Subject: Servo motor for our tray handlers

Hello,

We build tray handlers for electronics factories. Each axis needs a flat, brushless AC servo motor with a built-in position encoder. The space behind the mounting plate is short. We will take 20,000 motors a year.

We need 100 W at 3,000 rpm: 0.318 N m continuous, 0.955 N m peak, and 5,000 rpm at most. Our drive supplies three phases at 200 V, with 0.89 A continuous and 2.8 A peak. It expects 13-bit incremental position, 8,192 counts a turn, on one balanced data pair, and gives the encoder 5 V. No brake is needed.

The mounting is fixed: 60 mm square flange, 50 h7 pilot 3 mm high, and four M5 screws on a 70 mm circle, put in from the motor's side with a straight key. The plain shaft is 8 h6 and ends 25 mm from the mounting face. That face must run true to the shaft within 0.04 mm.

The motor may reach 70 mm behind the face and sits in a bay 66 mm wide and high. One side of the bay is open for both cables. Their rigid outlets may stand out 25 mm there. We want cable tails of at least 250 mm, ending in a four-pole Universal MATE-N-LOK plug for power and a six-pole IEEE 1394 plug for the encoder. Total mass must stay under 0.8 kg.

A belt pulley loads the shaft with 78 N radially, 20 mm from the face, and up to 49 N pushes it inward. The bearings must last 20,000 hours at 3,000 rpm under both.

The motor works at 0 to 40 °C on an aluminium plate 250 mm square. It needs IP55, except where the shaft comes out.

Regards,
Machine design, tray handling

---

## What the belt and the drive ask for

The pulley load sets the bearings and the shaft. With bearing centres 5.2 and 39.1 mm behind the face, 78 N at 20 mm in front gives 78 × 59.1 / 33.9 = 136 N on the front bearing and 58 N on the rear one. The inward push of 49 N has to end in one bearing only.

The drive's current sets the winding. Continuous torque needs at least 0.318 / 0.89 = 0.357 N m per ampere with the magnet warm. The voltage at 5,000 rpm must stay below 200 V.

## Short and wide, not long and slim

A 40 mm body behind the 60 mm flange would be slimmer, but its rotor could be only about 18 mm across. Torque goes with diameter squared times length, so a 26 × 15 mm rotor would become 18 × 31 mm. The motor would then be about 78 mm long, against the 70 allowed. I use the full 60 mm square.

The front bearing's boss reaches 3.5 mm into the ring of coil ends, which saves that length. The rear bearing lies within the 7.5 mm depth of its bracket, but for 0.14 mm, and the encoder fills the cover. The body ends 62 mm behind the face.

The M5 screws need a straight path from behind. All four corners are relieved to a radius of 5.25 mm about each screw, 1 mm more than the 8.5 mm head needs.

## Torque from 0.89 A

The rotor has eight poles and the stator twelve teeth, with one coil on each tooth and four coils in series per phase. With an average of 0.8 T over a tooth pitch of 7.07 × 15 mm, each coil links 85 µWb. Four coils of 140 turns give 0.0476 Wb, and 1.5 × 4 × 0.0476 × √2 = 0.40 N m per ampere. A magnet at 90 °C loses about 7%, which leaves 0.375. That is 0.334 N m at 0.89 A and 1.05 N m at 2.8 A, before drag and saturation. The line voltage at 5,000 rpm is about 122 V.

The 140 turns of 0.28 mm wire fill 62% of a 14 mm² winding space. A one-piece stator would have to be wound by a needle through slot openings of about 1.4 mm, and the needle needs room that this fill doesn't leave. So the stator is twelve separate segments, wound in the open and then closed into a ring by tongues and grooves. Each is 30 stamped sheets of 0.5 mm electrical steel, bonded by their varnish. Moulded PBT half-bobbins and a 0.1 mm polyester film insulate the coils. A ring-shaped board links the coils, and alumina-filled epoxy buries both and carries heat to the frame.

The magnet is one radially oriented neodymium ring. Eight separate magnets would each need placing; the ring gets its poles from the magnetising fixture. The steel core grows with heat and the ring hardly does: 20.5 mm × 12 ppm × 70 K is 0.017 mm on the diameter. A 0.1 mm bond of elastic epoxy takes that up.

## Which bearing holds the shaft

Both bearings are 608, 8 × 22 × 7 mm. The rear one is fixed: a keeper plate clamps its outer ring, and the encoder hub clamps its inner ring. The front one slides, pushed by a wave washer with 30 N. Fixing the front one instead would put its keeper inside the motor, out of reach once the rotor is in.

The rear bearing carries 58 N radially and 49 + 30 = 79 N axially, an equivalent load of about 167 N. With a rating of 3.3 kN it lasts (3300/167)³ million turns, about 40,000 hours at 3,000 rpm. The front bearing's equivalent load is lower, about 136 N.

The C45 shaft is stressed most at the grinding relief under the front bearing's inner end, 7.7 mm across. Bending there is 58 N × 31.5 mm = 1.83 N m, or 41 MPa. It reverses every turn: with a notch factor of 3 for the relief's corners it is about 123 MPa, against about 280 MPa that C45 endures in rotating bending.

## Keeping two bearings in line through three housings

The frame is a sawn piece of 6063 extrusion. A die-cast pot would need draft: 1.5° over 26.5 mm is 0.7 mm a side to turn away from a wall that is 2.75 mm at the reliefs. An extrusion has none. Flange, bracket and cover have pockets, ribs and bosses, so they are die-cast in A380, and only registers, seats, faces and holes are machined. At 20,000 a year the dies pay.

The stator ring is 0.08 mm larger than its bore. At 200 °C the bore opens by 54 × 23 ppm × 180 K = 0.22 mm, and the ring drops in. Once cold, it keeps the front bore about 0.05 mm open, so the flange's lip is turned to 54.05 mm. That stretch has to be measured on the first frames.

The lips on flange and bracket are turned to n6, so they can be 0.039 mm larger than their bores. At 100 °C the rear bore opens by 53 × 23 ppm × 80 K = 0.098 mm. The front one opens by about 0.07 mm, because the stator stretches it less when warm. Both lips then drop in.

Four M3 bolts run from the bracket into the flange, with 5 mm of thread engaged. Their seats in the bracket are cast open toward the corners, since closed 6 mm counterbores would leave only 0.6 mm of outer wall. Each joint has a 1 mm O-ring in a recess 0.75 mm deep, a squeeze of 25%.

## Reading 8,192 counts

A glass disc with 2,048 lines gives four counts a line. At a track radius of 13 mm the lines are 0.040 mm apart. Half that radius would halve the pitch and double the error from any eccentricity. The disc is centred under a microscope to 0.005 mm, half a count, before its adhesive cures.

The disc runs 0.4 mm from the mask on the detector, which is one more reason to fix the bearing beside it. The LED sits in a moulded PPS base and plugs into the board, so the board lifts off without soldering.

## Two cables on one side

The power outlet spans the joint of frame and bracket, but its gasket lies wholly on the frame, 0.4 mm clear of the joint. The three phases pass through the gasket's collar to the connection board. The earth core ends on bare frame metal under the outlet. A bought M12 gland grips the 7 mm jacket. The encoder cable is held by a rubber bush that a moulded clamp squeezes against the cover.

## Assembly and service

The wound ring goes into the hot frame, the leads are soldered from the open rear, and the resin is poured. The flange then lies face down and takes washer, warmed frame, rotor, bracket and bolts from above. The bracket must be in before the frame cools below 60 °C, and the bolts are tightened once it is cold. Rear bearing, keeper and encoder follow. Direct current locks the rotor while a hollow key turns the hub to the encoder's zero, and one screw fixes it.

With the cover off, the encoder cable and board can be changed. The power cable's leads are potted, so it cannot be changed alone. I accept that for short, sealed connections.

## Check against the brief

- **Torque:** to be tested. The calculation leaves 0.016 N m for drag at rated current and about 9% for drag and saturation at peak. Iron loss, bearing drag and saturation must be worked out before release; if they take more, the stack must be longer.
- **5,000 rpm on 200 V:** to be tested; 122 V induced.
- **Position:** met for resolution, 8,192 counts. The data link to the drive is to be tested, but its line driver and 3.3 V regulator aren't in the model yet. Both must go on the encoder board, the driver to a protocol that the buyer has still to give.
- **Mounting and shaft:** met. Pilot 49.99 mm (50 h7 allows 49.975 to 50), shaft 7.995 mm (8 h6 allows 7.991 to 8), end at 25 mm, and a straight path to all four screws.
- **Face true to 0.04 mm:** to be tested. The n6 lips have at most 0.010 mm of play in their H7 bores. If both shift opposite ways, the bearings are 0.010 mm out of line over 33.9 mm, or 0.010 × 60 / 33.9 = 0.018 mm across the 60 mm face. That leaves 0.022 mm for the bearing seats and the squareness of the machined faces, so each motor must be gauged. Neither has a tolerance in the model yet; both must be set to fit that remainder. Lips to js7 would go in cold, but their play of up to 0.045 mm could put the face 0.08 mm out.
- **Length and bay:** met, 62 mm of 70, and 60 mm square plus a 0.1 mm label in 66.
- **Outlets:** met, 19.3 mm at the gland nut, of 25.
- **Cables and plugs:** met, tails of about 290 mm where 250 is the least.
- **Mass:** met, 0.7 kg with cables, under 0.8. The parts add up to about 0.66: 0.25 for the housing, 0.2 for the stator, 0.11 for the rotor and 0.1 for the rest.
- **Bearing life:** met by calculation for fatigue, about 40,000 h against 20,000. The grease's life at running heat isn't shown; it needs the bearing maker's data.
- **Heat at 40 °C:** to be tested. Copper loss is 3 × 0.89² × 8 Ω = 19 W cold, about 25 W at 105 °C, and I estimate a winding rise of 65 K. That has to be calculated with the hot loss and iron loss, on the 250 mm plate.
- **IP55:** to be tested.

design.py (build123d, millimetres) builds the pieces and their assembly, and ends with product, the parts list, where each made piece names the folder of its shop programs. Its other words: bodies: what moves as one, the first standing still; joins: how the copies of a body hold; joints: a tree, each at 0 in the pose drawn; cables: drawn only; order: each copy with the way it comes from, and how far; show: about six seconds of the product at work; stands: false if it is held, hung or bolted down; mounted: what a wall, door or bench holds; in_place: wound, tied or threaded where it sits; carries: the load of its use; yearly: how many are made in a year; spec: the ratings, loads, sizes and flows of such a product; drives: what moves each axis; tools: tool points with their payload; tolerances: datums, sizes and fits that matter, by piece. Part 1 of 2:

FILE: design.py
"""Flat AC servo motor: 100 W, 200 V, 60 mm flange, 13-bit incremental encoder.

The motor's own frame: z runs along the shaft from the mounting face, y is up, and the cables leave toward -x.
"""

import functools
import math

from build123d import *


# ---- Body
BODY = 60
LOBE = 39  # width of a side between two corner reliefs
LOBE_R = 2
PLATE_T = 6
FRAME_Z = -8.5  # joint of flange and frame
BRACKET_Z = -35  # joint of frame and rear bracket
COVER_Z = -42.5  # joint of rear bracket and cover
BACK_Z = -62
FRAME_L, BRACKET_L, COVER_L = FRAME_Z - BRACKET_Z, BRACKET_Z - COVER_Z, COVER_Z - BACK_Z
EDGE_R = 1
DRAFT = 1.5
CORE_DRAFT, ROOT_R = 4, 0.6
STOCK = 0.4  # on the machined faces of the castings
LEAD_IN = 0.3
EDGE_BREAK = 0.3  # on the mouths of the flange's holes

# ---- Mounting face: 50 h7 spigot, four holes for M5 on PCD 70
SPIGOT_D, SPIGOT_H = 49.99, 3
MOUNT_PCD, MOUNT_D = 70, 5.5
CORNER_R = 5.25  # of the flange's corners and of the reliefs behind them
RECESS_D, RECESS_H = 22, 1  # round the shaft
SHAFT_HOLE_D = 8.5

# ---- Screws in the lobes: cover screws in one of each pair, tie bolts in the other
LOBE_SCREW = (26.2, 15.7)
PITCH = {2: 0.4, 2.5: 0.45, 3: 0.5, 12: 1.5}
CLEARANCE = {2: 2.4, 2.5: 2.9, 3: 3.4}
DRILL_POINT = 140
TIE_L = 35  # the flange is tapped through, outside its O-ring
TIE_SEAT_D, TIE_SEAT_H = 6, 4  # the head has more play than the shank, and the seat stays off the cover's O-ring

# ---- Registers, each with an O-ring round its root
FRONT_BORE, REAR_BORE, COVER_BORE = 54, 53, 52
LIP_H, COVER_PLAY = 2, 0.03
FRAME_STRETCH = 0.05  # the shrunk-in stator opens the frame's front bore by this much
FRONT_LIP_D, REAR_LIP_D = FRONT_BORE + FRAME_STRETCH, REAR_BORE  # n6: these two lips put the bearings in line, and the frame is warmed to take them
COVER_LIP_D = COVER_BORE - COVER_PLAY
CORD, GROOVE_W, GROOVE_H = 1, 1.35, 0.75
LIP_NOTCH_W, LIP_NOTCH_LEFT = 9, 1.1  # the bracket's lip clears the potted leads, and keeps its root for the O-ring

# ---- Bearings (bore, outside, width) and their seats
# The rear one is fixed: with 58 N radial and 79 N of thrust and preload it lasts 40,000 h at 3000 rpm.
FRONT_BEARING = REAR_BEARING = (8, 22, 7)  # 608
WAVE_OD, WAVE_ID, WAVE_T, WAVE_FREE_H, WAVE_H = 21.6, 17.8, 0.3, 1.75, 1.2  # 30 N as fitted
SEAT_FLOOR_Z, FRONT_BOSS_Z, FRONT_BOSS_D = -0.5, -9.5, 26.6
FRONT_BEARING_Z = SEAT_FLOOR_Z - WAVE_H - FRONT_BEARING[2]
PROUD = 0.14  # the rear bearing stands out by more than its width may fall short, and the keeper springs onto it
REAR_SEAT_H = REAR_BEARING[2] - PROUD
REAR_BEARING_Z = COVER_Z - PROUD
REAR_BOSS_D, REAR_BOSS_H, SHOULDER_D = 26.6, 8.3, 19

# ---- Hollows of the castings
FLANGE_PARTING = -1.2
FLANGE_POCKET_D, FLANGE_FLOOR_D, FLANGE_FLOOR_Z = 51.6, 42, -2
RIB_T, FLANGE_RIBS, FLANGE_RIB_Z = 3, 6, -5.3
BRACKET_POCKET_D, BRACKET_WALL, BRACKET_BOSS_H, BOSS_D = 50.4, 4, 1, 6.5
COVER_DRAFT, COVER_WALL, COVER_ROOF_D, COVER_CONE_H = 1.2, 3.5, 43, 4
POCKET_H, POCKET_CORNER, POCKET_R = 5, (22.4, 10.7), 3.5  # for the heads of the cover screws
COVER_SCREW_L = 20
LIGHTENING_D, LIGHTENING_H = 4.6, 13  # cores in the lobes that have no screw

# ---- Stator: a coil on each tooth, four coils in series a phase, in star
TEETH, SHEETS, SHEET_T = 12, 30, 0.5
STACK_L = SHEETS * SHEET_T
STACK_FRONT_Z = -11
STACK_REAR_Z = STACK_FRONT_Z - STACK_L
STATOR_D, STATOR_BORE = FRONT_BORE + 0.08, 27  # shrunk into the frame at 200 C
TOOTH_W, SHOE_W, SHOE_X, YOKE_X = 3.8, 5.8, 14.4, 23.6
TONGUE_R, TONGUE_AT, NOTCH_R = 0.5, 25.7, 0.8
HALF_TOOTH = 180 / TEETH
TOOTH_ANGLES = [HALF_TOOTH + k * 360 / TEETH for k in range(TEETH)]
LINER_T, CAP_T, PLASTIC_DRAFT = 0.9, 1, 0.5
SLOT_FILM_T, FLAP_L = 0.1, 3.5  # it lines each slot in one piece, under the joint of the bobbin's halves
INNER_CHEEK_H, OUTER_CHEEK_H, SLOT_GAP = 3, 4.4, 0.25
PIN_AT, PIN_D, PIN_L, PIN_SINK = (23.9, 2), 0.8, 4.6, 2.2
PIN_BOSS_R, PIN_BOSS_H = 1.2, 3.3
WIRE_D, TURNS, COIL_OHMS = 0.28, 140, 2
RESIN_FRONT_D, RESIN_BORE, RESIN_FRONT_H = 49.8, 27.8, 5
RESIN_CAP_D, RESIN_CAP_H, RESIN_RIM_H, RESIN_BRIDGE_W = 49.4, 2.3, 1.3, 7.4  # over the connection board and the leads
LINK_BOARD_D, LINK_BOARD_BORE, LINK_BOARD_T = 51, 28.6, 0.8
LINK_BOARD_Z = STACK_REAR_Z - OUTER_CHEEK_H
LINK_TOP_Z = LINK_BOARD_Z - LINK_BOARD_T
LEAD_NOTCH_W, LEAD_NOTCH_X = 5.6, -24  # in the board's edge
PIN_HOLE_D, LEAD_HOLE_D, LEAD_PAD_R = 1.1, 1.1, 15.9
LEAD_ANGLES = {"U": 150, "V": 180, "W": 210}
FORK_D, FORK_H, FORK_SLOT, FORK_SHANK_D, FORK_SHANK_L = 1.8, 1.7, 0.9, 0.9, 1.5  # the leads' solder terminals

# ---- Rotor: 8 poles
SHAFT_D, SHAFT_L, SHAFT_CHAMFER = 7.995, 25, 0.5  # 8 h6
JOURNAL_D, JOURNAL_Z = 8.005, -1  # 8 k5
COLLAR_D, CORE_SEAT_D, NECK_D = 11.5, 10.03, 9.8
HUB_SEAT_D = 5.995  # 6 h6
REAR_JOURNAL_Z, SHAFT_END_Z = REAR_BEARING_Z + 0.3, -46.5
RELIEF_W, RELIEF_H = 1.1, 0.15  # run-outs for the grinding wheel
CENTRE_D, HUB_THREAD, HUB_DRILL = 2.5, 7.6, 8.6
CORE_D, CORE_BORE, CORE_RIM_D, CORE_RIM_T = 20.5, 10, 21.6, 0.8
POLES, ROTOR_D, BOND = 8, 26, 0.1  # one ring magnet on an elastic bond line, since the core grows with heat and the ring doesn't

# ---- Bearing keeper
KEEPER_T, KEEPER_D, KEEPER_FLAT = 1.2, 36.4, 12.6
KEEPER_SCREW_R, KEEPER_ANGLES, KEEPER_BOSS_H = 14.5, (0, 120, 240), 6.5

# ---- Encoder: 2048 lines, 8192 counts a turn
HUB_D, HUB_BORE, HUB_BORE_H, HUB_FLANGE_D, HUB_FLANGE_T = 10.4, 6, 4.5, 18, 2
HUB_PILOT_D, HUB_PILOT_H, HUB_SEAT_H, HUB_RECESS_D = 9.9, 2.2, 6, 6.5  # the pilot leaves room to centre the disc by its track
HUB_RELIEF_W, HUB_RELIEF_H, HUB_SLOT_W, HUB_SLOT_H = 0.5, 0.25, 1.5, 1
DISC_D, DISC_BORE, DISC_T, DISC_Z, TRACK_R = 30, 10, 1, -49.5, 13
HUB_L = REAR_BEARING_Z - DISC_Z + HUB_PILOT_H
OPTIC_ANGLE, OPTIC_GAP, MASK_W, MASK_T, DETECTOR_W, DETECTOR_T = 90, 0.4, 4, 0.5, 5, 1
ENCODER_BOARD_Z = DISC_Z - DISC_T - OPTIC_GAP - MASK_T - DETECTOR_T
ENCODER_BOARD_D, ENCODER_BOARD_BORE, ENCODER_BOARD_T, NOTCH_W, NOTCH_AT = 45, 11, 1.2, 9, 17.2
BASE_SEAT_D, BASE_PLAY, BASE_T, KEEPER_ROOM = 48, 0.2, 2, 0.5
CRUSH_RIBS, CRUSH_RIB_D, CRUSH = 6, 1.2, 0.06  # they centre the base in its seat
GATE_FLAT_X = 23  # a flat on the base's rim keeps the gate's vestige off the seat
BASE_SCREW_R, BASE_ANGLES = 20.2, (60, 180, 300)
POST_R, POST_ANGLES, POST_D, POST_HOLE_D, POST_HOLE_H = 19, (30, 150, 270), 4.6, 1.7, 8
POST_H, BOARD_HOLE_D = COVER_Z - ENCODER_BOARD_Z, 2.4
PEG_ANGLES, PEG_POST_D, PEG_D, PEG_L, PEG_HOLE_D = (210, 330), 3.8, 1.97, 3.4, 2  # they locate the board
GUARD_T = 1.3
LED_W, LED_T, LED_LENS_D, LED_LENS_H, LED_SEAT_H = 4.4, 1.5, 3, 1.5, 3.7
LED_LEAD_D, LED_LEAD_R, LED_PITCH, LED_HOLE_D = 0.5, 18.5, 2.54, 0.9
LED_SOCKET_H, LED_PLUGGED = 4.5, 2.8
HOLDER_WALL = 1.1
SOCKET_AT, SOCKET_SIZE, SOCKET_PITCH = (12.5, -1.5), (4.25, 7, 2.9), 1  # JST SH, five poles
BOARD_PLUG_W, BOARD_PLUG_OUT = 6.04, 1.7

# ---- Power outlet; its z points away from the body, its x along the shaft
OUTLET_Z, OUTLET_W, OUTLET_H = -32.5, 14, 6
OUTLET_L, OUTLET_THREAD, OUTLET_DRILL = 33, 3.9, 4.5  # the screw holes are blind, so that no water passes them
OUTLET_EAR_H, OUTLET_SCREW = 3.6, (4.7, 11.5)
GLAND_D, GLAND_TOP, GLAND_BORE = 12, 13.5, 7.5  # M12 x 1.5
GLAND_CHAMFER, GLAND_THREAD_FROM = 0.7, 7.5
SEAL_D, SEAL_BORE, SEAL_SEAT_D, SEAL_SEAT_H = 8.6, 6.4, 8.5, 2.2
CLAW_D, CLAW_RING_H, CLAW_FINGERS, CLAW_SLIT, CLAW_KEY_W, CLAW_KEY_H = 10.2, 1.4, 8, 0.5, 1.6, 0.7
SLOT_Z, SLOT_W, SLOT_L = -31.7, 3.6, 6.8  # the three phases' way through the frame
GASKET_W, GASKET_T, GASKET_SEAT_H, GASKET_ROOM = 0.9, 1.5, 1.2, 0.2
GROMMET_T, GROMMET_L = 0.85, 3.4  # the gasket's collar
EARTH_SCREW, LUG_HEADING = (1.8, 11.3), -80  # on the frame, under the outlet
LUG_T, LUG_L, LUG_RING_D, LUG_BARREL_D, LOCK_WASHER_T = 0.7, 8, 5.5, 2.6, 1
CHAMBER_W, CHAMBER_FROM, CHAMBER_H = 6, -1.3, 4.4  # its roof keeps the earth screw from backing out
NUT_AF, NUT_FROM, NUT_HEX_H, NUT_DOME_D, NUT_TOP, NUT_TURN = 14, 8.7, 5.2, 13.7, 19.3, 17

# ---- Encoder cable clamp; its axes lie as the outlet's
CLAMP_Z, CLAMP_W, CLAMP_H, CLAMP_EAR_W, CLAMP_EAR_H = -50.3, 13, 10.5, 8.6, 6
CLAMP_L, CLAMP_SCREW_Y, CLAMP_PAD_X = 19, 11.5, -29.3
CLAMP_THREAD, CLAMP_DRILL = 5, 5.7  # blind
CABLE_HOLE_D, CLAMP_BORE = 7, 6  # the board plug passes the cover's hole
BUSH_BORE, BUSH_D, BUSH_H, BUSH_SEAT_D, BUSH_SEAT_H = 5, 9.6, 5.1, 10.3, 4.3
CLAMP_CORES = (8.4, 13.4)
WASHER_T = 0.5

# ---- Cables, plugs and labels
POWER_CABLE_D, POWER_CORE_D, ENCODER_CABLE_D = 7, 1.6, 5.5
SIGNAL_CORE_D = 0.8
POLE_PITCH, POWER_PLUG_SIZE, SILO_D, SILO_L = 6.35, (16, 26.6, 8.6), 5.8, 12.4  # Universal MATE-N-LOK, four poles
HOOD_L, HOOD_W, HOOD_T, NOSE_SIZE = 32, 19, 9.4, (11, 10, 5)  # IEEE 1394 shell, six poles
LABEL_SIZE, FILM_T = (26, 4.8), 0.1
LABELS_AT = [(-21.6, 15), (-21.6, 10), (-22, 3.2)]
RATING_PLATE_SIZE = (22, 32)

ON_BASE = (Align.CENTER, Align.CENTER, Align.MIN)
UNDER_TOP = (Align.CENTER, Align.CENTER, Align.MAX)


def polar(radius, angle):
    return radius * math.cos(math.radians(angle)), radius * math.sin(math.radians(angle))


def pinwheel(x, y):
    """A point and its copies at quarter turns."""
    return [(x, y), (-y, x), (-x, -y), (y, -x)]


def lean(height, angle):
    return height * math.tan(math.radians(angle))


COVER_SCREWS = pinwheel(*LOBE_SCREW)
TIE_BOLTS = pinwheel(LOBE_SCREW[0], -LOBE_SCREW[1])
MOUNT_HOLES = pinwheel(*polar(MOUNT_PCD / 2, 45))
KEEPER_SCREWS = [polar(KEEPER_SCREW_R, a) for a in KEEPER_ANGLES]
BASE_SCREWS = [polar(BASE_SCREW_R, a) for a in BASE_ANGLES]
POSTS = [polar(POST_R, a) for a in POST_ANGLES]
PEGS = [polar(POST_R, a) for a in PEG_ANGLES]
OPTIC = polar(TRACK_R, OPTIC_ANGLE)
OUTLET_SCREWS = [(-OUTLET_SCREW[0], OUTLET_SCREW[1]), (OUTLET_SCREW[0], -OUTLET_SCREW[1])]
CLAMP_SCREWS = [(0, CLAMP_SCREW_Y), (0, -CLAMP_SCREW_Y)]


def half_section(*points):
    """A closed outline of (radius, z) points, to be revolved."""
    with BuildSketch(Plane.XZ) as sketch:
        Polygon(*points, align=None)
    return sketch.sketch


def rounded_section(*points):
    """The same from (radius, z) or (radius, z, fillet) points."""
    with BuildSketch(Plane.XZ) as sketch:
        Polygon(*[p[:2] for p in points], align=None)
        for r, z, radius in [p for p in points if len(p) == 3]:
            fillet(sketch.vertices().sort_by_distance((r, z, 0))[0], radius)
    return sketch.sketch


def drafted(outline, z_from, z_to, angle):
    """An outline that lies at z_from, drawn to z_to with its sides leaning in."""
    with BuildPart() as prism:
        way = math.copysign(1, z_to - z_from)
        extrude(outline.moved(Location((0, 0, z_from))), amount=abs(z_to - z_from), dir=(0, 0, way))
        draft(prism.faces().sort_by(Axis.Z)[1:-1], Plane((0, 0, z_from), z_dir=(0, 0, way)), angle)
    return prism.part


def disc(diameter):
    with BuildSketch() as sketch:
        Circle(diameter / 2)
    return sketch.sketch


def oblong(length, width, radius=0, x=0, y=0):
    with BuildSketch() as sketch:
        with Locations((x, y)):
            RectangleRounded(length, width, radius) if radius else Rectangle(length, width)
    return sketch.sketch


def roots(part, *heights):
    """The round edges where registers and cores meet the flat faces at these heights."""
    flats = part.faces().filter_by(Axis.Z).filter_by(lambda face: any(abs(face.center().Z - z) < 0.01 for z in heights))
    return flats.edges().filter_by(GeomType.CIRCLE).filter_by(lambda edge: edge.is_closed and math.hypot(edge.arc_center.X, edge.arc_center.Y) < 0.01)


def lobed_outline():
    """The body's section: a square whose corners are relieved for the mounting screws."""
    with BuildSketch() as sketch:
        Rectangle(BODY, LOBE)
        Rectangle(LOBE, BODY)
        fillet(sketch.vertices().filter_by(lambda v: abs(abs(v.X) - abs(v.Y)) < 0.01), CORNER_R)
        fillet(sketch.vertices().filter_by(lambda v: abs(abs(v.X) + abs(v.Y) - (BODY + LOBE) / 2) < 0.01), LOBE_R)
    return sketch.sketch


def blind_thread(size, thread, drill):
    """A tapped hole from z = 0 downward, with the rest of its tap drill's hole; the tap goes 3 pitches past the screw's tip."""
    core = (size - PITCH[size]) / 2
    with BuildPart() as hole:
        revolve(half_section((0, 0), (size / 2, 0), (size / 2, -thread), (core, -thread), (core, -drill), (0, -drill - lean(core, 90 - DRILL_POINT / 2))), Axis.Z)
    return hole.part


def round_lip(diameter, z, way):
    """What the lathe takes off a joint face at z and off its lip of this diameter; way: +1 or -1, where the lip points."""
    r, end = diameter / 2, z + way * LIP_H
    return half_section((BODY, z), (r, z), (r, end - way * LEAD_IN), (r - LEAD_IN, end), (r - 4, end), (r - 4, end + way), (BODY, end + way))


def groove_mouth(bore, z, way):
    """The mouth of a register bore at z, with its O-ring recess, from the face inward; way: +1 or -1, where the bore runs."""
    r, floor = bore / 2, z + way * GROOVE_H
    return [(r + GROOVE_W, z), (r + GROOVE_W, floor), (r + LEAD_IN / 2, floor), (r, floor + way * LEAD_IN)]


def cable_side(x, z):
    """A plane on the side where the cables leave: its z points away from the body, its x along the shaft."""
    return Plane((x, 0, z), x_dir=(0, 0, 1), z_dir=(-1, 0, 0))


# ---------------------------------------------------------------- Housing


@functools.cache
def flange_casting():
    lip_end, neck_end = FRAME_Z - LIP_H - STOCK, FRAME_Z - STOCK
    boss_r, pocket_r = FRONT_BOSS_D / 2, FLANGE_POCKET_D / 2
    cone_z = FLANGE_RIB_Z + 0.6
    with BuildPart() as pocket:  # room for the coil ends, between the bearing boss and the rim
        revolve(rounded_section((boss_r - lean(FRONT_BOSS_Z - lip_end, CORE_DRAFT), lip_end), (boss_r + lean(FLANGE_FLOOR_Z - FRONT_BOSS_Z, CORE_DRAFT), FLANGE_FLOOR_Z, 1.5), (FLANGE_FLOOR_D / 2, FLANGE_FLOOR_Z, 2),
                                (pocket_r - lean(cone_z - lip_end, CORE_DRAFT), cone_z, 2), (pocket_r, lip_end)), Axis.Z)
        with PolarLocations(0, FLANGE_RIBS):
            add(drafted(oblong(pocket_r - 8, RIB_T + 0.5, x=pocket_r / 2 + 7), FLANGE_FLOOR_Z + 0.5, FLANGE_RIB_Z, CORE_DRAFT), mode=Mode.SUBTRACT)
        flanks = pocket.faces().filter_by(GeomType.PLANE).filter_by(Axis.Z, reverse=True)
        fillet(flanks.edges().filter_by(lambda edge: edge.center().Z > FLANGE_RIB_Z + 0.01), ROOT_R)
    with BuildPart() as root:  # blend from the lobed neck into the plate
        add(drafted(lobed_outline(), FLANGE_PARTING, neck_end, DRAFT))
        with Locations((0, 0, -PLATE_T)):
            Box(2 * BODY, 2 * BODY, PLATE_T, align=ON_BASE)
        fillet(root.faces().filter_by(Axis.Z).sort_by(Axis.Z)[1].inner_wires()[0].edges(), EDGE_R)
        add(drafted(oblong(BODY - 2 * EDGE_R, BODY - 2 * EDGE_R, CORNER_R - EDGE_R), FLANGE_PARTING, neck_end, DRAFT), mode=Mode.INTERSECT)
    with BuildPart() as casting:
        add(drafted(oblong(BODY, BODY, CORNER_R), FLANGE_PARTING, STOCK, DRAFT))
        add(drafted(oblong(BODY, BODY, CORNER_R), FLANGE_PARTING, -PLATE_T, DRAFT))
        fillet(casting.edges().group_by(Axis.Z)[0] + casting.edges().group_by(Axis.Z)[-1], EDGE_R)
        add(drafted(lobed_outline(), FLANGE_PARTING, neck_end, DRAFT))
        add(root.part)
        add(drafted(disc(SPIGOT_D + 2.5 * STOCK), STOCK, SPIGOT_H + STOCK, 2 * DRAFT))
        add(drafted(disc(FRONT_BORE + 2.5 * STOCK), neck_end, lip_end, 2 * DRAFT))
        add(pocket.part, mode=Mode.SUBTRACT)
        with Locations((0, 0, FRONT_BOSS_Z - STOCK)):
            Cylinder(boss_r + 1, 2 * LIP_H, align=UNDER_TOP, mode=Mode.SUBTRACT)
        add(drafted(disc(FRONT_BEARING[1] - STOCK), FRONT_BOSS_Z - STOCK, SEAT_FLOOR_Z - STOCK, CORE_DRAFT * 0.8), mode=Mode.SUBTRACT)
        add(drafted(disc(RECESS_D), SPIGOT_H + STOCK, SPIGOT_H - RECESS_H, 15), mode=Mode.SUBTRACT)
        fillet(roots(casting, SPIGOT_H - RECESS_H, STOCK, SEAT_FLOOR_Z - STOCK, neck_end), ROOT_R)
        with Locations(*MOUNT_HOLES):  # cored, and drilled afterwards
            add(drafted(disc(MOUNT_D - STOCK), neck_end, STOCK, CORE_DRAFT * 0.8), mode=Mode.SUBTRACT)
        with Locations(*COVER_SCREWS):
            add(drafted(disc(CLEARANCE[3]), neck_end, -SPIGOT_H, CORE_DRAFT), mode=Mode.SUBTRACT)
    return casting.part


def make_flange():
    seat_r, spigot_r = FRONT_BEARING[1] / 2, SPIGOT_D / 2
    with BuildPart() as flange:
        add(flange_casting())
        revolve(half_section((BODY, 0), (spigot_r, 0), (spigot_r, SPIGOT_H - LEAD_IN), (spigot_r - LEAD_IN, SPIGOT_H), (0, SPIGOT_H), (0, 2 * SPIGOT_H), (BODY, 2 * SPIGOT_H)), Axis.Z, mode=Mode.SUBTRACT)
        revolve(round_lip(FRONT_LIP_D, FRAME_Z, -1), Axis.Z, mode=Mode.SUBTRACT)
        revolve(half_section((0, SEAT_FLOOR_Z), (seat_r, SEAT_FLOOR_Z), (seat_r, FRONT_BOSS_Z + 0.5), (seat_r + 0.5, FRONT_BOSS_Z), (seat_r + 4, FRONT_BOSS_Z), (seat_r + 4, FRONT_BOSS_Z - 1), (0, FRONT_BOSS_Z - 1)), Axis.Z, mode=Mode.SUBTRACT)
        with Locations((0, 0, SPIGOT_H - RECESS_H)):
            CounterSinkHole(SHAFT_HOLE_D / 2, SHAFT_HOLE_D / 2 + EDGE_BREAK, counter_sink_angle=90)
        with Locations(*MOUNT_HOLES, *[Location((x, y, -PLATE_T), (180, 0, 0)) for x, y in MOUNT_HOLES]):
            CounterSinkHole(MOUNT_D / 2, MOUNT_D / 2 + EDGE_BREAK, PLATE_T, counter_sink_angle=90)
        with Locations(*TIE_BOLTS):
            CounterSinkHole(3 / 2, 3 / 2 + EDGE_BREAK, counter_sink_angle=90)
    return flange.part


def make_frame():
    """An extruded section; its origin lies in the front joint face."""
    shoulder = STACK_REAR_Z - FRAME_Z
    with BuildPart() as frame:
        extrude(lobed_outline(), amount=-FRAME_L)
        revolve(half_section((0, 0), *groove_mouth(FRONT_BORE, 0, -1), (FRONT_BORE / 2, shoulder), (REAR_BORE / 2, shoulder), *groove_mouth(REAR_BORE, -FRAME_L, 1)[::-1], (0, -FRAME_L)), Axis.Z, mode=Mode.SUBTRACT)
        with Locations(*TIE_BOLTS):
            Hole(CLEARANCE[3] / 2)
        with BuildSketch(cable_side(-BODY / 2, SLOT_Z - FRAME_Z)):
            SlotOverall(SLOT_L, SLOT_W, rotation=90)
        extrude(amount=-BODY / 4, mode=Mode.SUBTRACT)
        with Locations(cable_side(-BODY / 2, OUTLET_Z - FRAME_Z)), Locations(OUTLET_SCREWS[1]):
            add(blind_thread(2, OUTLET_THREAD, OUTLET_DRILL), mode=Mode.SUBTRACT)
        with Locations(cable_side(-BODY / 2, OUTLET_Z - FRAME_Z)), Locations(EARTH_SCREW):
            Hole(3 / 2, BODY / 4)
    return frame.part


@functools.cache
def bracket_casting():
    """Its origin lies in the front joint face."""
    front, back, floor = LIP_H + STOCK, -BRACKET_L - STOCK, BRACKET_WALL - BRACKET_L
    pocket_r, boss_top = BRACKET_POCKET_D / 2, REAR_BOSS_H - BRACKET_L
    seat_r = TIE_SEAT_D / 2 - STOCK
    tie_seat = oblong(BODY / 3, BODY / 3, seat_r, LOBE_SCREW[0] - seat_r + BODY / 6, seat_r - LOBE_SCREW[1] - BODY / 6)
    with BuildPart() as casting:
        add(drafted(lobed_outline(), STOCK, back, DRAFT))
        add(drafted(disc(REAR_BORE + 2.5 * STOCK), STOCK, front, 2 * DRAFT))
        add(drafted(disc(COVER_BORE + 2.5 * STOCK), back, back - LIP_H, 2 * DRAFT))
        add(drafted(disc(BASE_SEAT_D - STOCK), back - LIP_H, back, 2 * CORE_DRAFT), mode=Mode.SUBTRACT)
        fillet(roots(casting, STOCK, back), ROOT_R)
        revolve(rounded_section((0, front), (pocket_r, front), (pocket_r - lean(front - floor, CORE_DRAFT), floor, 1.5), (REAR_BOSS_D / 2 + lean(boss_top - floor, CORE_DRAFT), floor, 1),
                                (REAR_BOSS_D / 2, boss_top, 1.5), (0, boss_top)), Axis.Z, mode=Mode.SUBTRACT)
        add(drafted(disc(REAR_BEARING[1] - STOCK), back, REAR_SEAT_H - BRACKET_L - STOCK, CORE_DRAFT), mode=Mode.SUBTRACT)
        fillet(roots(casting, REAR_SEAT_H - BRACKET_L - STOCK), ROOT_R)
        add(drafted(oblong(BODY / 6, LIP_NOTCH_W, x=-REAR_BORE / 2), front, LIP_NOTCH_LEFT, 2 * CORE_DRAFT), mode=Mode.SUBTRACT)
        with Locations(*KEEPER_SCREWS):
            add(drafted(disc(BOSS_D), floor, KEEPER_BOSS_H - BRACKET_L, CORE_DRAFT))
        with Locations(*BASE_SCREWS):
            add(drafted(disc(BOSS_D + 1), floor - 0.5, floor + BRACKET_BOSS_H, 2 * CORE_DRAFT))
        with PolarLocations(0, len(BASE_ANGLES), BASE_ANGLES[0]):
            add(drafted(oblong(pocket_r - 11, RIB_T + 0.5, x=pocket_r / 2 + 7), floor - 0.5, floor + BRACKET_BOSS_H, 2 * CORE_DRAFT))
        with PolarLocations(0, 4):  # cast open toward the corners, where a wall would be too thin; the counterbore then clears the bolt's head
            add(drafted(tie_seat, back, TIE_SEAT_H - BRACKET_L, DRAFT), mode=Mode.SUBTRACT)
    return casting.part


def make_rear_bracket():
    back, seat_r, base_r = -BRACKET_L, REAR_BEARING[1] / 2, BASE_SEAT_D / 2
    with BuildPart() as bracket:
        add(bracket_casting())
        revolve(round_lip(REAR_LIP_D, 0, 1), Axis.Z, mode=Mode.SUBTRACT)
        revolve(round_lip(COVER_LIP_D, back, -1), Axis.Z, mode=Mode.SUBTRACT)
        revolve(half_section((0, back + REAR_SEAT_H), (seat_r, back + REAR_SEAT_H), (seat_r, back + LEAD_IN), (seat_r + LEAD_IN, back), (base_r, back),
                             (base_r, back - LIP_H + LEAD_IN), (base_r + LEAD_IN, back - LIP_H), (0, back - LIP_H)), Axis.Z, mode=Mode.SUBTRACT)
        Hole(SHOULDER_D / 2)
        with Locations(*[Location((x, y, back), (180, 0, 0)) for x, y in TIE_BOLTS]):
            CounterBoreHole(CLEARANCE[3] / 2, TIE_SEAT_D / 2, TIE_SEAT_H)
        with Locations(*COVER_SCREWS):
            Hole(3 / 2)
        with Locations(*KEEPER_SCREWS, *BASE_SCREWS):
            Hole(2.5 / 2)
        with Locations(cable_side(-BODY / 2, OUTLET_Z - BRACKET_Z)), Locations(OUTLET_SCREWS[0]):
            add(blind_thread(2, OUTLET_THREAD, OUTLET_DRILL), mode=Mode.SUBTRACT)
    return bracket.part


@functools.cache
def cover_casting():
    """Its origin lies in the joint face."""
    roof, room_r = COVER_WALL - COVER_L, COVER_BORE / 2 - STOCK
    pocket = oblong(BODY / 3, BODY / 3, POCKET_R, POCKET_CORNER[0] + BODY / 6, POCKET_CORNER[1] + BODY / 6)
    with BuildPart() as screw_pocket:
        add(drafted(pocket, -COVER_L, POCKET_H - COVER_L, DRAFT))
        fillet(screw_pocket.edges().group_by(Axis.Z)[-1], EDGE_R / 2)
    with BuildPart() as casting:
        add(drafted(lobed_outline(), STOCK, -COVER_L, COVER_DRAFT))
        with PolarLocations(0, 4):
            add(screw_pocket.part, mode=Mode.SUBTRACT)
        fillet(casting.faces().sort_by(Axis.Z)[0].edges(), EDGE_R * 0.8)
        revolve(rounded_section((0, STOCK), (room_r, STOCK), (room_r - lean(-roof - COVER_CONE_H, 2 * DRAFT), roof + COVER_CONE_H, 2), (COVER_ROOF_D / 2, roof, 2), (0, roof)), Axis.Z, mode=Mode.SUBTRACT)
        with Locations(*TIE_BOLTS):
            add(drafted(disc(LIGHTENING_D), STOCK, -LIGHTENING_H, 2 * DRAFT), mode=Mode.SUBTRACT)
        with Locations(*COVER_SCREWS):  # cored half way, and drilled through
            add(drafted(disc(CLEARANCE[3] + 2 * STOCK), STOCK, -LIGHTENING_H * 0.8, 2 * DRAFT), mode=Mode.SUBTRACT)
    return casting.part


def make_encoder_cover():
    bore_r, bore_end = COVER_BORE / 2, -LIP_H - 0.5
    with BuildPart() as cover:
        add(cover_casting())
        revolve(half_section((0, 1), (BODY, 1), (BODY, 0), *groove_mouth(COVER_BORE, 0, -1), (bore_r, bore_end), (bore_r - 1, bore_end - 1), (0, bore_end - 1)), Axis.Z, mode=Mode.SUBTRACT)
        with Locations(*COVER_SCREWS):
            Hole(CLEARANCE[3] / 2)
        with BuildSketch(cable_side(CLAMP_PAD_X, CLAMP_Z - COVER_Z)):  # milled square for the cable clamp
            Rectangle(BODY, BODY)
        extrude(amount=1, mode=Mode.SUBTRACT)
        with BuildSketch(cable_side(CLAMP_PAD_X, CLAMP_Z - COVER_Z)):
            Circle(CABLE_HOLE_D / 2)
        extrude(amount=-BODY / 4, mode=Mode.SUBTRACT)
        with Locations(cable_side(CLAMP_PAD_X, CLAMP_Z - COVER_Z)), Locations(*CLAMP_SCREWS):
            add(blind_thread(2.5, CLAMP_THREAD, CLAMP_DRILL), mode=Mode.SUBTRACT)
    return cover.part


# ---------------------------------------------------------------- Stator; a tooth lies along +x


def half_slot(x):
    """How far from a tooth's middle line its winding may reach at x."""
    return lean(x, HALF_TOOTH) - SLOT_GAP


def tooth_outline():
    """A twelfth of the stator's section: yoke, tooth and shoe."""
    far = STATOR_D
    side = [(0, SHOE_W / 2), (SHOE_X, SHOE_W / 2), (SHOE_X, TOOTH_W / 2), (YOKE_X, TOOTH_W / 2), (YOKE_X, lean(YOKE_X, HALF_TOOTH)), (far, lean(far, HALF_TOOTH))]
    with BuildSketch() as sketch:
        Polygon(*[(x, -y) for x, y in side], *side[::-1], align=None)
        Circle(STATOR_D / 2, mode=Mode.INTERSECT)
        Circle(STATOR_BORE / 2, mode=Mode.SUBTRACT)
    return sketch.sketch


def make_lamination():
    with BuildPart() as lamination:
        with BuildSketch() as sketch:
            add(tooth_outline())
            fillet(sketch.vertices().filter_by(lambda v: v.X < SHOE_X + 0.01 and abs(v.Y) > TOOTH_W / 2 + 0.01), SHEET_T / 2)
            with Locations(polar(TONGUE_AT, HALF_TOOTH)):
                Circle(TONGUE_R)
            with Locations(polar(TONGUE_AT, -HALF_TOOTH)):
                Circle(TONGUE_R + 0.02, mode=Mode.SUBTRACT)
            with Locations((STATOR_D / 2, 0)):  # the winder holds the stack by this notch
                Circle(NOTCH_R, mode=Mode.SUBTRACT)
        extrude(amount=SHEET_T)
    return lamination.part


LINING = SLOT_FILM_T + LINER_T
CHEEK_X, COIL_FROM, COIL_TO, COIL_BORE_W = SHOE_X + SLOT_FILM_T, SHOE_X + LINING, YOKE_X - LINING, TOOTH_W + 2 * LINING
PINS = [(PIN_AT[0], -PIN_AT[1]), PIN_AT]


def cheek_outline(x):
    """A cheek of the bobbin, from x outward."""
    return oblong(LINER_T, 2 * half_slot(x), x=x + LINER_T / 2)


def pin_boss_outline(margin=0):
    with BuildSketch() as sketch:
        with Locations((PIN_AT[0], 0)):
            SlotCenterToCenter(2 * PIN_AT[1], 2 * (PIN_BOSS_R + margin), rotation=90)
    return sketch.sketch


def slot_outline(inset=0):
    """The room on one side of a tooth, this far inside the outside of its film."""
    near, far, flank, flap = SHOE_X + inset, YOKE_X - inset, TOOTH_W / 2 + inset, SLOT_FILM_T - inset
    with BuildSketch() as sketch:
        Polygon((near, flank), (far, flank), (far, half_slot(far) + flap), (near, half_slot(near) + flap), align=None)
    return sketch.sketch


def make_slot_film():
    """It lies on shoe, tooth and yoke; after winding, its two flaps are folded over the coil."""
    with BuildPart() as film:
        with BuildSketch():
            add(slot_outline())
            add(slot_outline(SLOT_FILM_T), mode=Mode.SUBTRACT)
            with Locations(((SHOE_X + YOKE_X) / 2, COIL_BORE_W / 2)):
                Rectangle(YOKE_X - SHOE_X - 2 * FLAP_L, YOKE_X, align=(Align.CENTER, Align.MIN), mode=Mode.SUBTRACT)
        extrude(amount=STACK_L / 2, both=True)
    return film.part


def make_front_insulator():
    """Half a bobbin: a cap on the stack's end at z = 0, and a liner down each side of the tooth, inside the film."""
    inner, outer, flank, yoke = half_slot(CHEEK_X), half_slot(COIL_TO), TOOTH_W / 2 + SLOT_FILM_T, COIL_TO + LINER_T
    with BuildSketch() as liner:
        Polygon((CHEEK_X, flank), (yoke, flank), (yoke, outer), (COIL_TO, outer), (COIL_TO, COIL_BORE_W / 2), (COIL_FROM, COIL_BORE_W / 2), (COIL_FROM, inner), (CHEEK_X, inner), align=None)
    with BuildPart() as insulator:
        with Locations(((SHOE_X + YOKE_X) / 2, 0)):
            Box(COIL_TO - COIL_FROM + LINER_T, COIL_BORE_W, CAP_T, align=ON_BASE)
        fillet(insulator.edges().filter_by(Axis.X).group_by(Axis.Z)[-1], LINER_T)
        add(drafted(cheek_outline(CHEEK_X), 0, INNER_CHEEK_H, PLASTIC_DRAFT))
        add(drafted(cheek_outline(COIL_TO), 0, OUTER_CHEEK_H, PLASTIC_DRAFT))
        leg = drafted(liner.sketch, 0, 0.05 - STACK_L / 2, PLASTIC_DRAFT)
        add([leg, leg.mirror(Plane.XZ)])
    return insulator.part


def make_rear_insulator():
    """The other half, with a boss that is moulded round the coil's two terminal pins."""
    with BuildPart() as insulator:
        add(make_front_insulator())
        with Locations((PIN_AT[0], 0, OUTER_CHEEK_H)):  # way for the coil's ends to the pins
            Box(4 * PIN_BOSS_R, 2 * (PIN_AT[1] + PIN_BOSS_R), OUTER_CHEEK_H - PIN_BOSS_H, align=UNDER_TOP, mode=Mode.SUBTRACT)
        add(drafted(pin_boss_outline(), 0, PIN_BOSS_H, PLASTIC_DRAFT))
        with Locations(*[(x, y, PIN_BOSS_H) for x, y in PINS]):
            Hole(PIN_D / 2, PIN_SINK)
    return insulator.part


def winding_body():
    """The winding's outside, about the middle of the stack; it has more layers where the slot is wider."""
    with BuildPart() as winding:
        for x in (COIL_FROM, COIL_TO):
            layers = half_slot(x) - COIL_BORE_W / 2
            with BuildSketch(Plane.YZ.offset(x)):
                RectangleRounded(COIL_BORE_W + 2 * layers, STACK_L + 2 * (CAP_T + layers), LINER_T + layers)
        loft(ruled=True)
    return winding.part


WRAP_Z, WRAP_H = -STACK_L / 2 - PIN_BOSS_H, 3 * WIRE_D


def make_coil():
    with BuildPart() as coil:
        add(winding_body())
        with BuildSketch(Plane.YZ):
            RectangleRounded(COIL_BORE_W, STACK_L + 2 * CAP_T, LINER_T)
        extrude(amount=YOKE_X, mode=Mode.SUBTRACT)
        with Locations(*[(x, y, WRAP_Z) for x, y in PINS]):  # start and end, each wound three times round its pin
            with Locations(Location((0, 0, -WIRE_D), (0, -90, 0))):
                Cylinder(WIRE_D / 2, PIN_AT[0] - COIL_TO + 0.5, align=ON_BASE)
            Cylinder(PIN_D / 2 + WIRE_D, WRAP_H, align=UNDER_TOP)
            Cylinder(PIN_D / 2, WRAP_H, align=UNDER_TOP, mode=Mode.SUBTRACT)
    return coil.part


def make_terminal_pin():
    with BuildPart() as pin:
        Cylinder(PIN_D / 2, PIN_L, align=ON_BASE)
    return pin.part


def lead_path(k):
    """A phase's lead on the connection board, from the notch to its terminal: U, V and W are 0, 1 and 2."""
    start, end = (LEAD_NOTCH_X, (1 - k) * POWER_CORE_D), polar(LEAD_PAD_R, list(LEAD_ANGLES.values())[k])
    return Edge.make_tangent_arc(start, (1, 0), end) if start[1] else Edge.make_line(start, end)


def make_lead_terminal():
    """Its shank is soldered through the board; the lead lies along x in its fork."""
    with BuildPart() as terminal:
        revolve(half_section((0, -FORK_SHANK_L), (FORK_SHANK_D / 2, -FORK_SHANK_L), (FORK_SHANK_D / 2, 0), (FORK_D / 2, 0), (FORK_D / 2, FORK_H), (0, FORK_H)), Axis.Z)
        with Locations((0, 0, (POWER_CORE_D - FORK_SLOT) / 2)):
            Box(2 * FORK_D, FORK_SLOT, FORK_H, align=ON_BASE, mode=Mode.SUBTRACT)
    return terminal.part


def make_stator_resin():
    """Poured in the frame, under vacuum: it fills the slots and buries the coil ends, the connection board and the soldered leads. Its origin lies in the middle of the stack."""
    half, board = STACK_L / 2, -STACK_L / 2 - OUTER_CHEEK_H
    bore, front, rear, cap = (d / 2 for d in (RESIN_BORE, RESIN_FRONT_D, REAR_BORE, RESIN_CAP_D))
    top, lead_w = board - LINK_BOARD_T, POWER_CORE_D + 0.1
    rim, end = top - RESIN_RIM_H, top - RESIN_CAP_H
    with BuildPart() as wound_tooth:
        extrude(tooth_outline(), amount=half, both=True)
        extrude(slot_outline() + slot_outline().mirror(Plane.XZ), amount=half, both=True)
        extrude(cheek_outline(CHEEK_X), amount=half + INNER_CHEEK_H, both=True)
        extrude(cheek_outline(COIL_TO), amount=half + OUTER_CHEEK_H, both=True)
        extrude(pin_boss_outline(0.1), amount=-half - OUTER_CHEEK_H)
        add(winding_body())
    with BuildPart() as resin:
        revolve(half_section((bore, half + RESIN_FRONT_H), (front, half + RESIN_FRONT_H), (front, -half), (rear, -half), (rear, rim), (cap, rim), (cap, end), (bore, end)), Axis.Z)
        with BuildSketch(Plane.XY.offset(rim)):  # bridge over the leads, out to the grommet
            Circle(rear)
            with Locations((-rear, 0)):
                Rectangle(rear / 2, RESIN_BRIDGE_W, mode=Mode.INTERSECT)
        extrude(amount=end - rim)
        extrude(link_board_outline().moved(Location((0, 0, board))), amount=-LINK_BOARD_T, mode=Mode.SUBTRACT)
        with BuildSketch(Plane.XY.offset(top)):  # where the leads lie
            for k in range(len(LEAD_ANGLES)):
                SlotArc(lead_path(k), lead_w)
        extrude(amount=-lead_w, mode=Mode.SUBTRACT)
        with Locations(((LEAD_NOTCH_X - BODY / 2) / 2, 0, top - lead_w)):
            Box(BODY / 2 + LEAD_NOTCH_X, SLOT_L - 2 * GROMMET_T, lead_w + LINK_BOARD_T / 2, align=ON_BASE, mode=Mode.SUBTRACT)
        with Locations(*[(*polar(LEAD_PAD_R, a), top) for a in LEAD_ANGLES.values()]):
            Cylinder(FORK_D / 2, lead_w, align=UNDER_TOP, mode=Mode.SUBTRACT)
            Cylinder(FORK_SHANK_D / 2, FORK_SHANK_L, align=ON_BASE, mode=Mode.SUBTRACT)
        with Locations(*[(x, y, -half - PIN_BOSS_H + PIN_SINK) for pair in coil_pins() for x, y in pair]):
            Cylinder(PIN_D / 2, PIN_L, align=UNDER_TOP, mode=Mode.SUBTRACT)
        for angle in TOOTH_ANGLES:
            add(wound_tooth.part, rotation=(0, 0, angle), mode=Mode.SUBTRACT)
    return resin.part


def coil_pins():
    """Start and end pin of each coil, in the motor's x and y."""
    return [[tuple(Vector(x, y).rotate(Axis.Z, angle))[:2] for x, y in PINS] for angle in TOOTH_ANGLES]


def link_board_outline():
    with BuildSketch() as sketch:
        Circle(LINK_BOARD_D / 2)
        Circle(LINK_BOARD_BORE / 2, mode=Mode.SUBTRACT)
        with Locations((LEAD_NOTCH_X - LEAD_NOTCH_W / 2, 0)):
            RectangleRounded(LEAD_NOTCH_W, LEAD_NOTCH_W, 0.8, mode=Mode.SUBTRACT)
    return sketch.sketch


def make_connection_board():
    with BuildPart() as board:
        with BuildSketch():
            add(link_board_outline())
            with Locations(*[pin for pair in coil_pins() for pin in pair]):
                Circle(PIN_HOLE_D / 2, mode=Mode.SUBTRACT)
            with Locations(*[polar(LEAD_PAD_R, a) for a in LEAD_ANGLES.values()]):
                Circle(LEAD_HOLE_D / 2, mode=Mode.SUBTRACT)
        extrude(amount=LINK_BOARD_T)
    return board.part


# ---------------------------------------------------------------- Rotor

CORE_FRONT_Z, REAR_SHOULDER_Z = STACK_FRONT_Z + CORE_RIM_T, REAR_BEARING_Z + REAR_BEARING[2]
RELIEFS = [(JOURNAL_D, FRONT_BEARING_Z), (CORE_SEAT_D, CORE_FRONT_Z - RELIEF_W), (JOURNAL_D, REAR_SHOULDER_Z - RELIEF_W), (HUB_SEAT_D, REAR_JOURNAL_Z - RELIEF_W)]


def make_shaft():
    out, journal, collar, seat, neck, hub = (d / 2 for d in (SHAFT_D, JOURNAL_D, COLLAR_D, CORE_SEAT_D, NECK_D, HUB_SEAT_D))
    with BuildPart() as shaft:
        revolve(half_section((0, SHAFT_L - CENTRE_D / 2 / lean(1, 30)), (CENTRE_D / 2, SHAFT_L), (out - SHAFT_CHAMFER, SHAFT_L), (out, SHAFT_L - SHAFT_CHAMFER), (out, JOURNAL_Z), (journal, JOURNAL_Z - LEAD_IN),
                             (journal, FRONT_BEARING_Z), (collar, FRONT_BEARING_Z), (collar, CORE_FRONT_Z), (seat, CORE_FRONT_Z), (seat, STACK_REAR_Z), (neck, STACK_REAR_Z - 0.5),
                             (neck, REAR_SHOULDER_Z), (journal, REAR_SHOULDER_Z), (journal, REAR_JOURNAL_Z + LEAD_IN), (journal - LEAD_IN, REAR_JOURNAL_Z), (hub, REAR_JOURNAL_Z),
                             (hub, SHAFT_END_Z + LEAD_IN), (hub - LEAD_IN, SHAFT_END_Z), (0, SHAFT_END_Z)), Axis.Z)
        for d, z in RELIEFS:
            revolve(half_section((d / 2 - RELIEF_H, z), (collar, z), (collar, z + RELIEF_W), (d / 2 - RELIEF_H, z + RELIEF_W)), Axis.Z, mode=Mode.SUBTRACT)
        with Locations(Location((0, 0, SHAFT_END_Z), (180, 0, 0))):
            add(blind_thread(3, HUB_THREAD, HUB_DRILL), mode=Mode.SUBTRACT)
    return shaft.part


def make_rotor_core():
    """The magnet stops on its rim, which begins at z = 0."""
    bore, r, rim = CORE_BORE / 2, CORE_D / 2, CORE_RIM_D / 2
    with BuildPart() as core:
        revolve(half_section((bore + LEAD_IN, CORE_RIM_T), (rim, CORE_RIM_T), (rim, 0), (r, 0), (r, LEAD_IN - STACK_L), (r - LEAD_IN, -STACK_L), (bore + LEAD_IN, -STACK_L),
                             (bore, LEAD_IN - STACK_L), (bore, CORE_RIM_T - LEAD_IN)), Axis.Z)
    return core.part


def make_magnet():
    """A radially oriented ring. It is magnetised on the rotor, whose fixture spaces the poles and skews them against cogging."""
    with BuildPart() as magnet:
        add(make_ring(CORE_D + 2 * BOND, ROTOR_D, STACK_L))
        chamfer(magnet.edges().filter_by(GeomType.CIRCLE), LEAD_IN)
    return magnet.part


def make_ring(bore, outside, height):
    with BuildPart() as ring:
        with BuildSketch():
            Circle(outside / 2)
            Circle(bore / 2, mode=Mode.SUBTRACT)
        extrude(amount=height)
    return ring.part


def ball_track(bore, outside, width, play):
    """The room that a bearing's balls run through."""
    with BuildPart() as track:
        with Locations((0, 0, width / 2)):
            Torus((bore + outside) / 4, 0.14 * (outside - bore) + play)
    return track.part


def make_inner_ring(bore, outside, width):
    with BuildPart() as ring:
        add(make_ring(bore, bore + 0.32 * (outside - bore), width))
        chamfer(ring.edges().filter_by(GeomType.CIRCLE).group_by(SortBy.RADIUS)[0], 0.2)
        add(ball_track(bore, outside, width, 0.08), mode=Mode.SUBTRACT)
    return ring.part

def make_outer_ring(bore, outside, width):
    gap, land, r, sunk = bore / 2 + 0.16 * (outside - bore) + 0.1, outside / 2 - 0.14 * (outside - bore), outside / 2, 0.3
    with BuildPart() as ring:
        revolve(half_section((gap, sunk), (land, sunk), (land, 0), (r - 0.2, 0), (r, 0.2), (r, width - 0.2), (r - 0.2, width), (land, width), (land, width - sunk), (gap, width - sunk)), Axis.Z)
        add(ball_track(bore, outside, width, 0))
    return ring.part


def make_wave_washer():
    """At its free height."""
    wave = (WAVE_FREE_H - WAVE_T) / 2
    rims = [Edge.make_spline([(*polar(d / 2, a), wave + wave * math.cos(math.radians(3 * a))) for a in range(0, 360, 10)], periodic=True) for d in (WAVE_ID, WAVE_OD)]
    with BuildPart() as washer:
        extrude(Face.make_surface_from_curves(*rims), amount=WAVE_T, dir=(0, 0, 1))
    return washer.part


def keeper_outline(margin=0):
    with BuildSketch() as sketch:
        Circle(KEEPER_D / 2 + margin)
        RegularPolygon(KEEPER_FLAT + margin, 3, major_radius=False, rotation=KEEPER_ANGLES[0], mode=Mode.INTERSECT)
        fillet(sketch.vertices(), 1.5 + margin)
    return sketch.sketch


def make_bearing_keeper():
    with BuildPart() as keeper:
        with BuildSketch():
            add(keeper_outline())
            Circle(SHOULDER_D / 2, mode=Mode.SUBTRACT)
            with Locations(*KEEPER_SCREWS):
                Circle(CLEARANCE[2.5] / 2, mode=Mode.SUBTRACT)
        extrude(amount=KEEPER_T)
    return keeper.part


# ---------------------------------------------------------------- Encoder


def make_disc_hub():
    """Its nose, at z = 0, clamps the rear bearing's inner ring. A hollow key in its slot turns it to any angle while the screw is slack."""
    face, pilot = DISC_Z - REAR_BEARING_Z, HUB_PILOT_D / 2
    with BuildPart() as hub:
        revolve(half_section((HUB_BORE / 2 + LEAD_IN, 0), (HUB_D / 2, 0), (HUB_D / 2, face + HUB_FLANGE_T), (HUB_FLANGE_D / 2, face + HUB_FLANGE_T), (HUB_FLANGE_D / 2, face), (pilot, face),
                             (pilot, LEAD_IN - HUB_L), (pilot - LEAD_IN, -HUB_L), (HUB_RECESS_D / 2, -HUB_L), (HUB_RECESS_D / 2, -HUB_SEAT_H), (CLEARANCE[3] / 2, -HUB_SEAT_H),
                             (CLEARANCE[3] / 2, -HUB_BORE_H), (HUB_BORE / 2, -HUB_BORE_H), (HUB_BORE / 2, -LEAD_IN)), Axis.Z)
        revolve(half_section((pilot - HUB_RELIEF_H, face), (pilot, face), (pilot, face - HUB_RELIEF_W), (pilot - HUB_RELIEF_H, face - HUB_RELIEF_W)), Axis.Z, mode=Mode.SUBTRACT)  # lets the glass lie flat
        with Locations((0, 0, -HUB_L)):
            Box(HUB_D, HUB_SLOT_W, HUB_SLOT_H, align=ON_BASE, mode=Mode.SUBTRACT)
    return hub.part


LED_LEADS = [(side * LED_PITCH / 2, LED_LEAD_R) for side in (-1, 1)]


def led_pocket(margin=0):
    near, far = TRACK_R - LED_W / 2 - 0.15, LED_LEAD_R + LED_HOLE_D
    return oblong(LED_W + 0.3 + 2 * margin, far - near + 2 * margin, margin, y=(near + far) / 2)


def make_encoder_base():
    """Its seat lies at z = 0. Three posts and two pegs carry the board, and a holder reaches over the keeper to aim the LED at the disc's track."""
    with BuildPart() as base:
        with BuildSketch(mode=Mode.PRIVATE) as plate:
            Circle((BASE_SEAT_D - BASE_PLAY) / 2)
            split(bisect_by=Plane.YZ.offset(GATE_FLAT_X), keep=Keep.BOTTOM)
        add(drafted(plate.sketch, 0, -BASE_T, PLASTIC_DRAFT))
        with PolarLocations((BASE_SEAT_D + CRUSH - CRUSH_RIB_D) / 2, CRUSH_RIBS, POST_ANGLES[0]):
            add(drafted(disc(CRUSH_RIB_D), 0, -BASE_T, PLASTIC_DRAFT))
        add(drafted(keeper_outline(KEEPER_ROOM), 0, -BASE_T, 2 * PLASTIC_DRAFT), mode=Mode.SUBTRACT)
        with Locations(*BASE_SCREWS):
            Hole(CLEARANCE[2.5] / 2)
        add(drafted(oblong(GUARD_T, POSTS[1][1] - PEGS[0][1], x=POSTS[1][0]), -BASE_T, -POST_H, PLASTIC_DRAFT))  # keeps the cable's cores off the disc
        with Locations(*POSTS):
            add(drafted(disc(POST_D + 0.3), -BASE_T, -POST_H, 2 * PLASTIC_DRAFT))
            add(drafted(disc(POST_HOLE_D + 0.1), -POST_H, POST_HOLE_H - POST_H, PLASTIC_DRAFT), mode=Mode.SUBTRACT)
        with Locations(*PEGS):
            add(drafted(disc(PEG_POST_D), -BASE_T, -POST_H, 2 * PLASTIC_DRAFT))
            add(drafted(disc(PEG_D), -POST_H, -POST_H - PEG_L, PLASTIC_DRAFT))
        chamfer(base.edges().group_by(Axis.Z)[0], LEAD_IN)
        add(drafted(led_pocket(HOLDER_WALL), -BASE_T, -LED_SEAT_H - HOLDER_WALL, 2 * PLASTIC_DRAFT))
        add(drafted(led_pocket(), 0, -LED_SEAT_H, 2 * PLASTIC_DRAFT), mode=Mode.SUBTRACT)
        with Locations(OPTIC):
            Hole(LED_LENS_D / 2 + 0.05)
        with Locations(*LED_LEADS):
            Hole(LED_HOLE_D / 2 + 0.05)
    return base.part


def make_led():
    """Side-looking; its origin lies on its lens's axis, in the base's seat. The leads pass the disc and plug into the socket under the board."""
    middle, end = LED_T / 2 - LED_SEAT_H, LED_SOCKET_H - POST_H - LED_PLUGGED
    with BuildPart() as led:
        with Locations((0, 0, middle)):
            Box(LED_W, LED_W, LED_T)
        revolve(rounded_section((0, -LED_SEAT_H), (LED_LENS_D / 2, -LED_SEAT_H), (LED_LENS_D / 2, -LED_SEAT_H - LED_LENS_H, 1), (0, -LED_SEAT_H - LED_LENS_H)), Axis.Z)
        for x, y in LED_LEADS:
            with BuildLine(mode=Mode.PRIVATE) as lead:
                FilletPolyline((x, 0, middle), (x, y - TRACK_R, middle), (x, y - TRACK_R, end), radius=0.6)
            with BuildSketch(Plane.XZ):
                with Locations((x, middle)):
                    Circle(LED_LEAD_D / 2)
            sweep(path=lead.wire())
    return led.part


def make_led_socket():
    """It stands on z = 0, with its tails through the board."""
    with BuildPart() as socket:
        Box(2 * LED_PITCH, LED_PITCH, LED_SOCKET_H, align=ON_BASE)
        with Locations(*[(x, 0) for x, _ in LED_LEADS]):
            Cylinder(LED_LEAD_D / 2, ENCODER_BOARD_T + 1, align=UNDER_TOP)
            with Locations((0, 0, LED_SOCKET_H)):
                CounterSinkHole(LED_LEAD_D / 2 - 0.01, LED_PITCH / 3, LED_SOCKET_H - 1)
    return socket.part


def make_encoder_board():
    """It lies turned over, so that its y is the motor's -y. The notch passes the cable's cores; key and driver reach the hub through the bore while the encoder runs."""
    with BuildPart() as board:
        with BuildSketch():
            Circle(ENCODER_BOARD_D / 2)
            Circle(ENCODER_BOARD_BORE / 2, mode=Mode.SUBTRACT)
            with Locations((-NOTCH_AT - NOTCH_W / 2, 0)):
                RectangleRounded(NOTCH_W, NOTCH_W, 1, mode=Mode.SUBTRACT)
            for places, d in ((POSTS, BOARD_HOLE_D), (PEGS, PEG_HOLE_D), (LED_LEADS, LED_HOLE_D)):
                with Locations(*[(x, -y) for x, y in places]):
                    Circle(d / 2, mode=Mode.SUBTRACT)
        extrude(amount=ENCODER_BOARD_T)
    return board.part


def make_square_plate(width, thickness):
    with BuildPart() as plate:
        Box(width, width, thickness, align=ON_BASE)
    return plate.part


def make_board_socket():
    """Its mouth lies at x = 0 and faces -x."""
    length, width, height = SOCKET_SIZE
    with BuildPart() as socket:
        with Locations((length / 2, 0, height / 2)):
            Box(length, width, height)
        with Locations((0, 0, height / 2)):
            Box(2 * (length - 1), width - 1, height - 0.9, mode=Mode.SUBTRACT)
            with Locations((0, 0, 1)):  # keyway
                Box(2 * (length - 1), 2, 0.4, mode=Mode.SUBTRACT)
    return socket.part


def make_board_plug():
    length, _, height = SOCKET_SIZE
    with BuildPart() as plug:
        with Locations(((length - 1) / 2, 0, height / 2)):
            Box(length - 1, BOARD_PLUG_W, height - 0.9)
            with Locations((0, 0, 1)):  # key
                Box(length - 1, 1.9, 0.3)
        with Locations((-BOARD_PLUG_OUT / 2, 0, height / 2)):
            Box(BOARD_PLUG_OUT, BOARD_PLUG_W, height - 0.3)
    return plug.part


# ---------------------------------------------------------------- Cable outlets


def lead_slot(margin):
    with BuildSketch() as sketch:
        with Locations((SLOT_Z - OUTLET_Z, 0)):
            SlotOverall(SLOT_L + 2 * margin, SLOT_W + 2 * margin, rotation=90)
    return sketch.sketch


def chamber_outline(margin=0, start=CHAMBER_FROM):
    """The room under the outlet, over the lead slot and the earth lug."""
    with BuildSketch() as sketch:
        with Locations((EARTH_SCREW[0], (start + EARTH_SCREW[1]) / 2)):
            SlotCenterToCenter(EARTH_SCREW[1] - start, CHAMBER_W + 2 * margin, rotation=90)
    return sketch.sketch


OUTLET_CORES = [(2.3, 14, -4.65, 1.4, 3), (7, 8.5, -2.3, -11.05, 4.2), (2.2, 2.2, 4.6, -7, 4.2)]  # length, width, x, y and depth


def outlet_moulding():
    head_room = OUTLET_W / 2 - OUTLET_SCREW[0]
    recess = oblong(4 * head_room, OUTLET_L - 2 * (OUTLET_SCREW[1] - head_room), head_room, -OUTLET_W / 2, OUTLET_L / 2)
    with BuildPart() as outlet:
        add(drafted(oblong(OUTLET_W, OUTLET_L, EDGE_R), 0, OUTLET_H, 2 * PLASTIC_DRAFT))
        fillet(outlet.edges().group_by(Axis.Z)[-1], EDGE_R / 2)
        with PolarLocations(0, 2):  # the screw heads sink into two corners
            add(drafted(recess, OUTLET_H, OUTLET_EAR_H, PLASTIC_DRAFT), mode=Mode.SUBTRACT)
        add(drafted(disc(GLAND_D + 2 * STOCK), OUTLET_H, GLAND_TOP, PLASTIC_DRAFT))
        add(drafted(disc(GLAND_BORE + 0.2), GLAND_TOP, CHAMBER_H, PLASTIC_DRAFT), mode=Mode.SUBTRACT)
        add(drafted(disc(SEAL_SEAT_D), GLAND_TOP, GLAND_TOP - SEAL_SEAT_H, PLASTIC_DRAFT), mode=Mode.SUBTRACT)
        with Locations((0, 0, GLAND_TOP)):  # notches that keep the claw from turning with the nut
            Box(CLAW_KEY_W, 2 * GLAND_D, CLAW_KEY_H, align=UNDER_TOP, mode=Mode.SUBTRACT)
        add(drafted(chamber_outline(), 0, CHAMBER_H, PLASTIC_DRAFT), mode=Mode.SUBTRACT)
        extrude(chamber_outline(GASKET_W + GASKET_ROOM), amount=GASKET_SEAT_H, mode=Mode.SUBTRACT)
        with Locations(*OUTLET_SCREWS):
            add(drafted(disc(CLEARANCE[2]), 0, OUTLET_EAR_H, PLASTIC_DRAFT), mode=Mode.SUBTRACT)
        for length, width, x, y, depth in OUTLET_CORES:  # cored out from below
            add(drafted(oblong(length, width, 0.8, x, y), 0, depth, 2 * PLASTIC_DRAFT), mode=Mode.SUBTRACT)
    return outlet.part
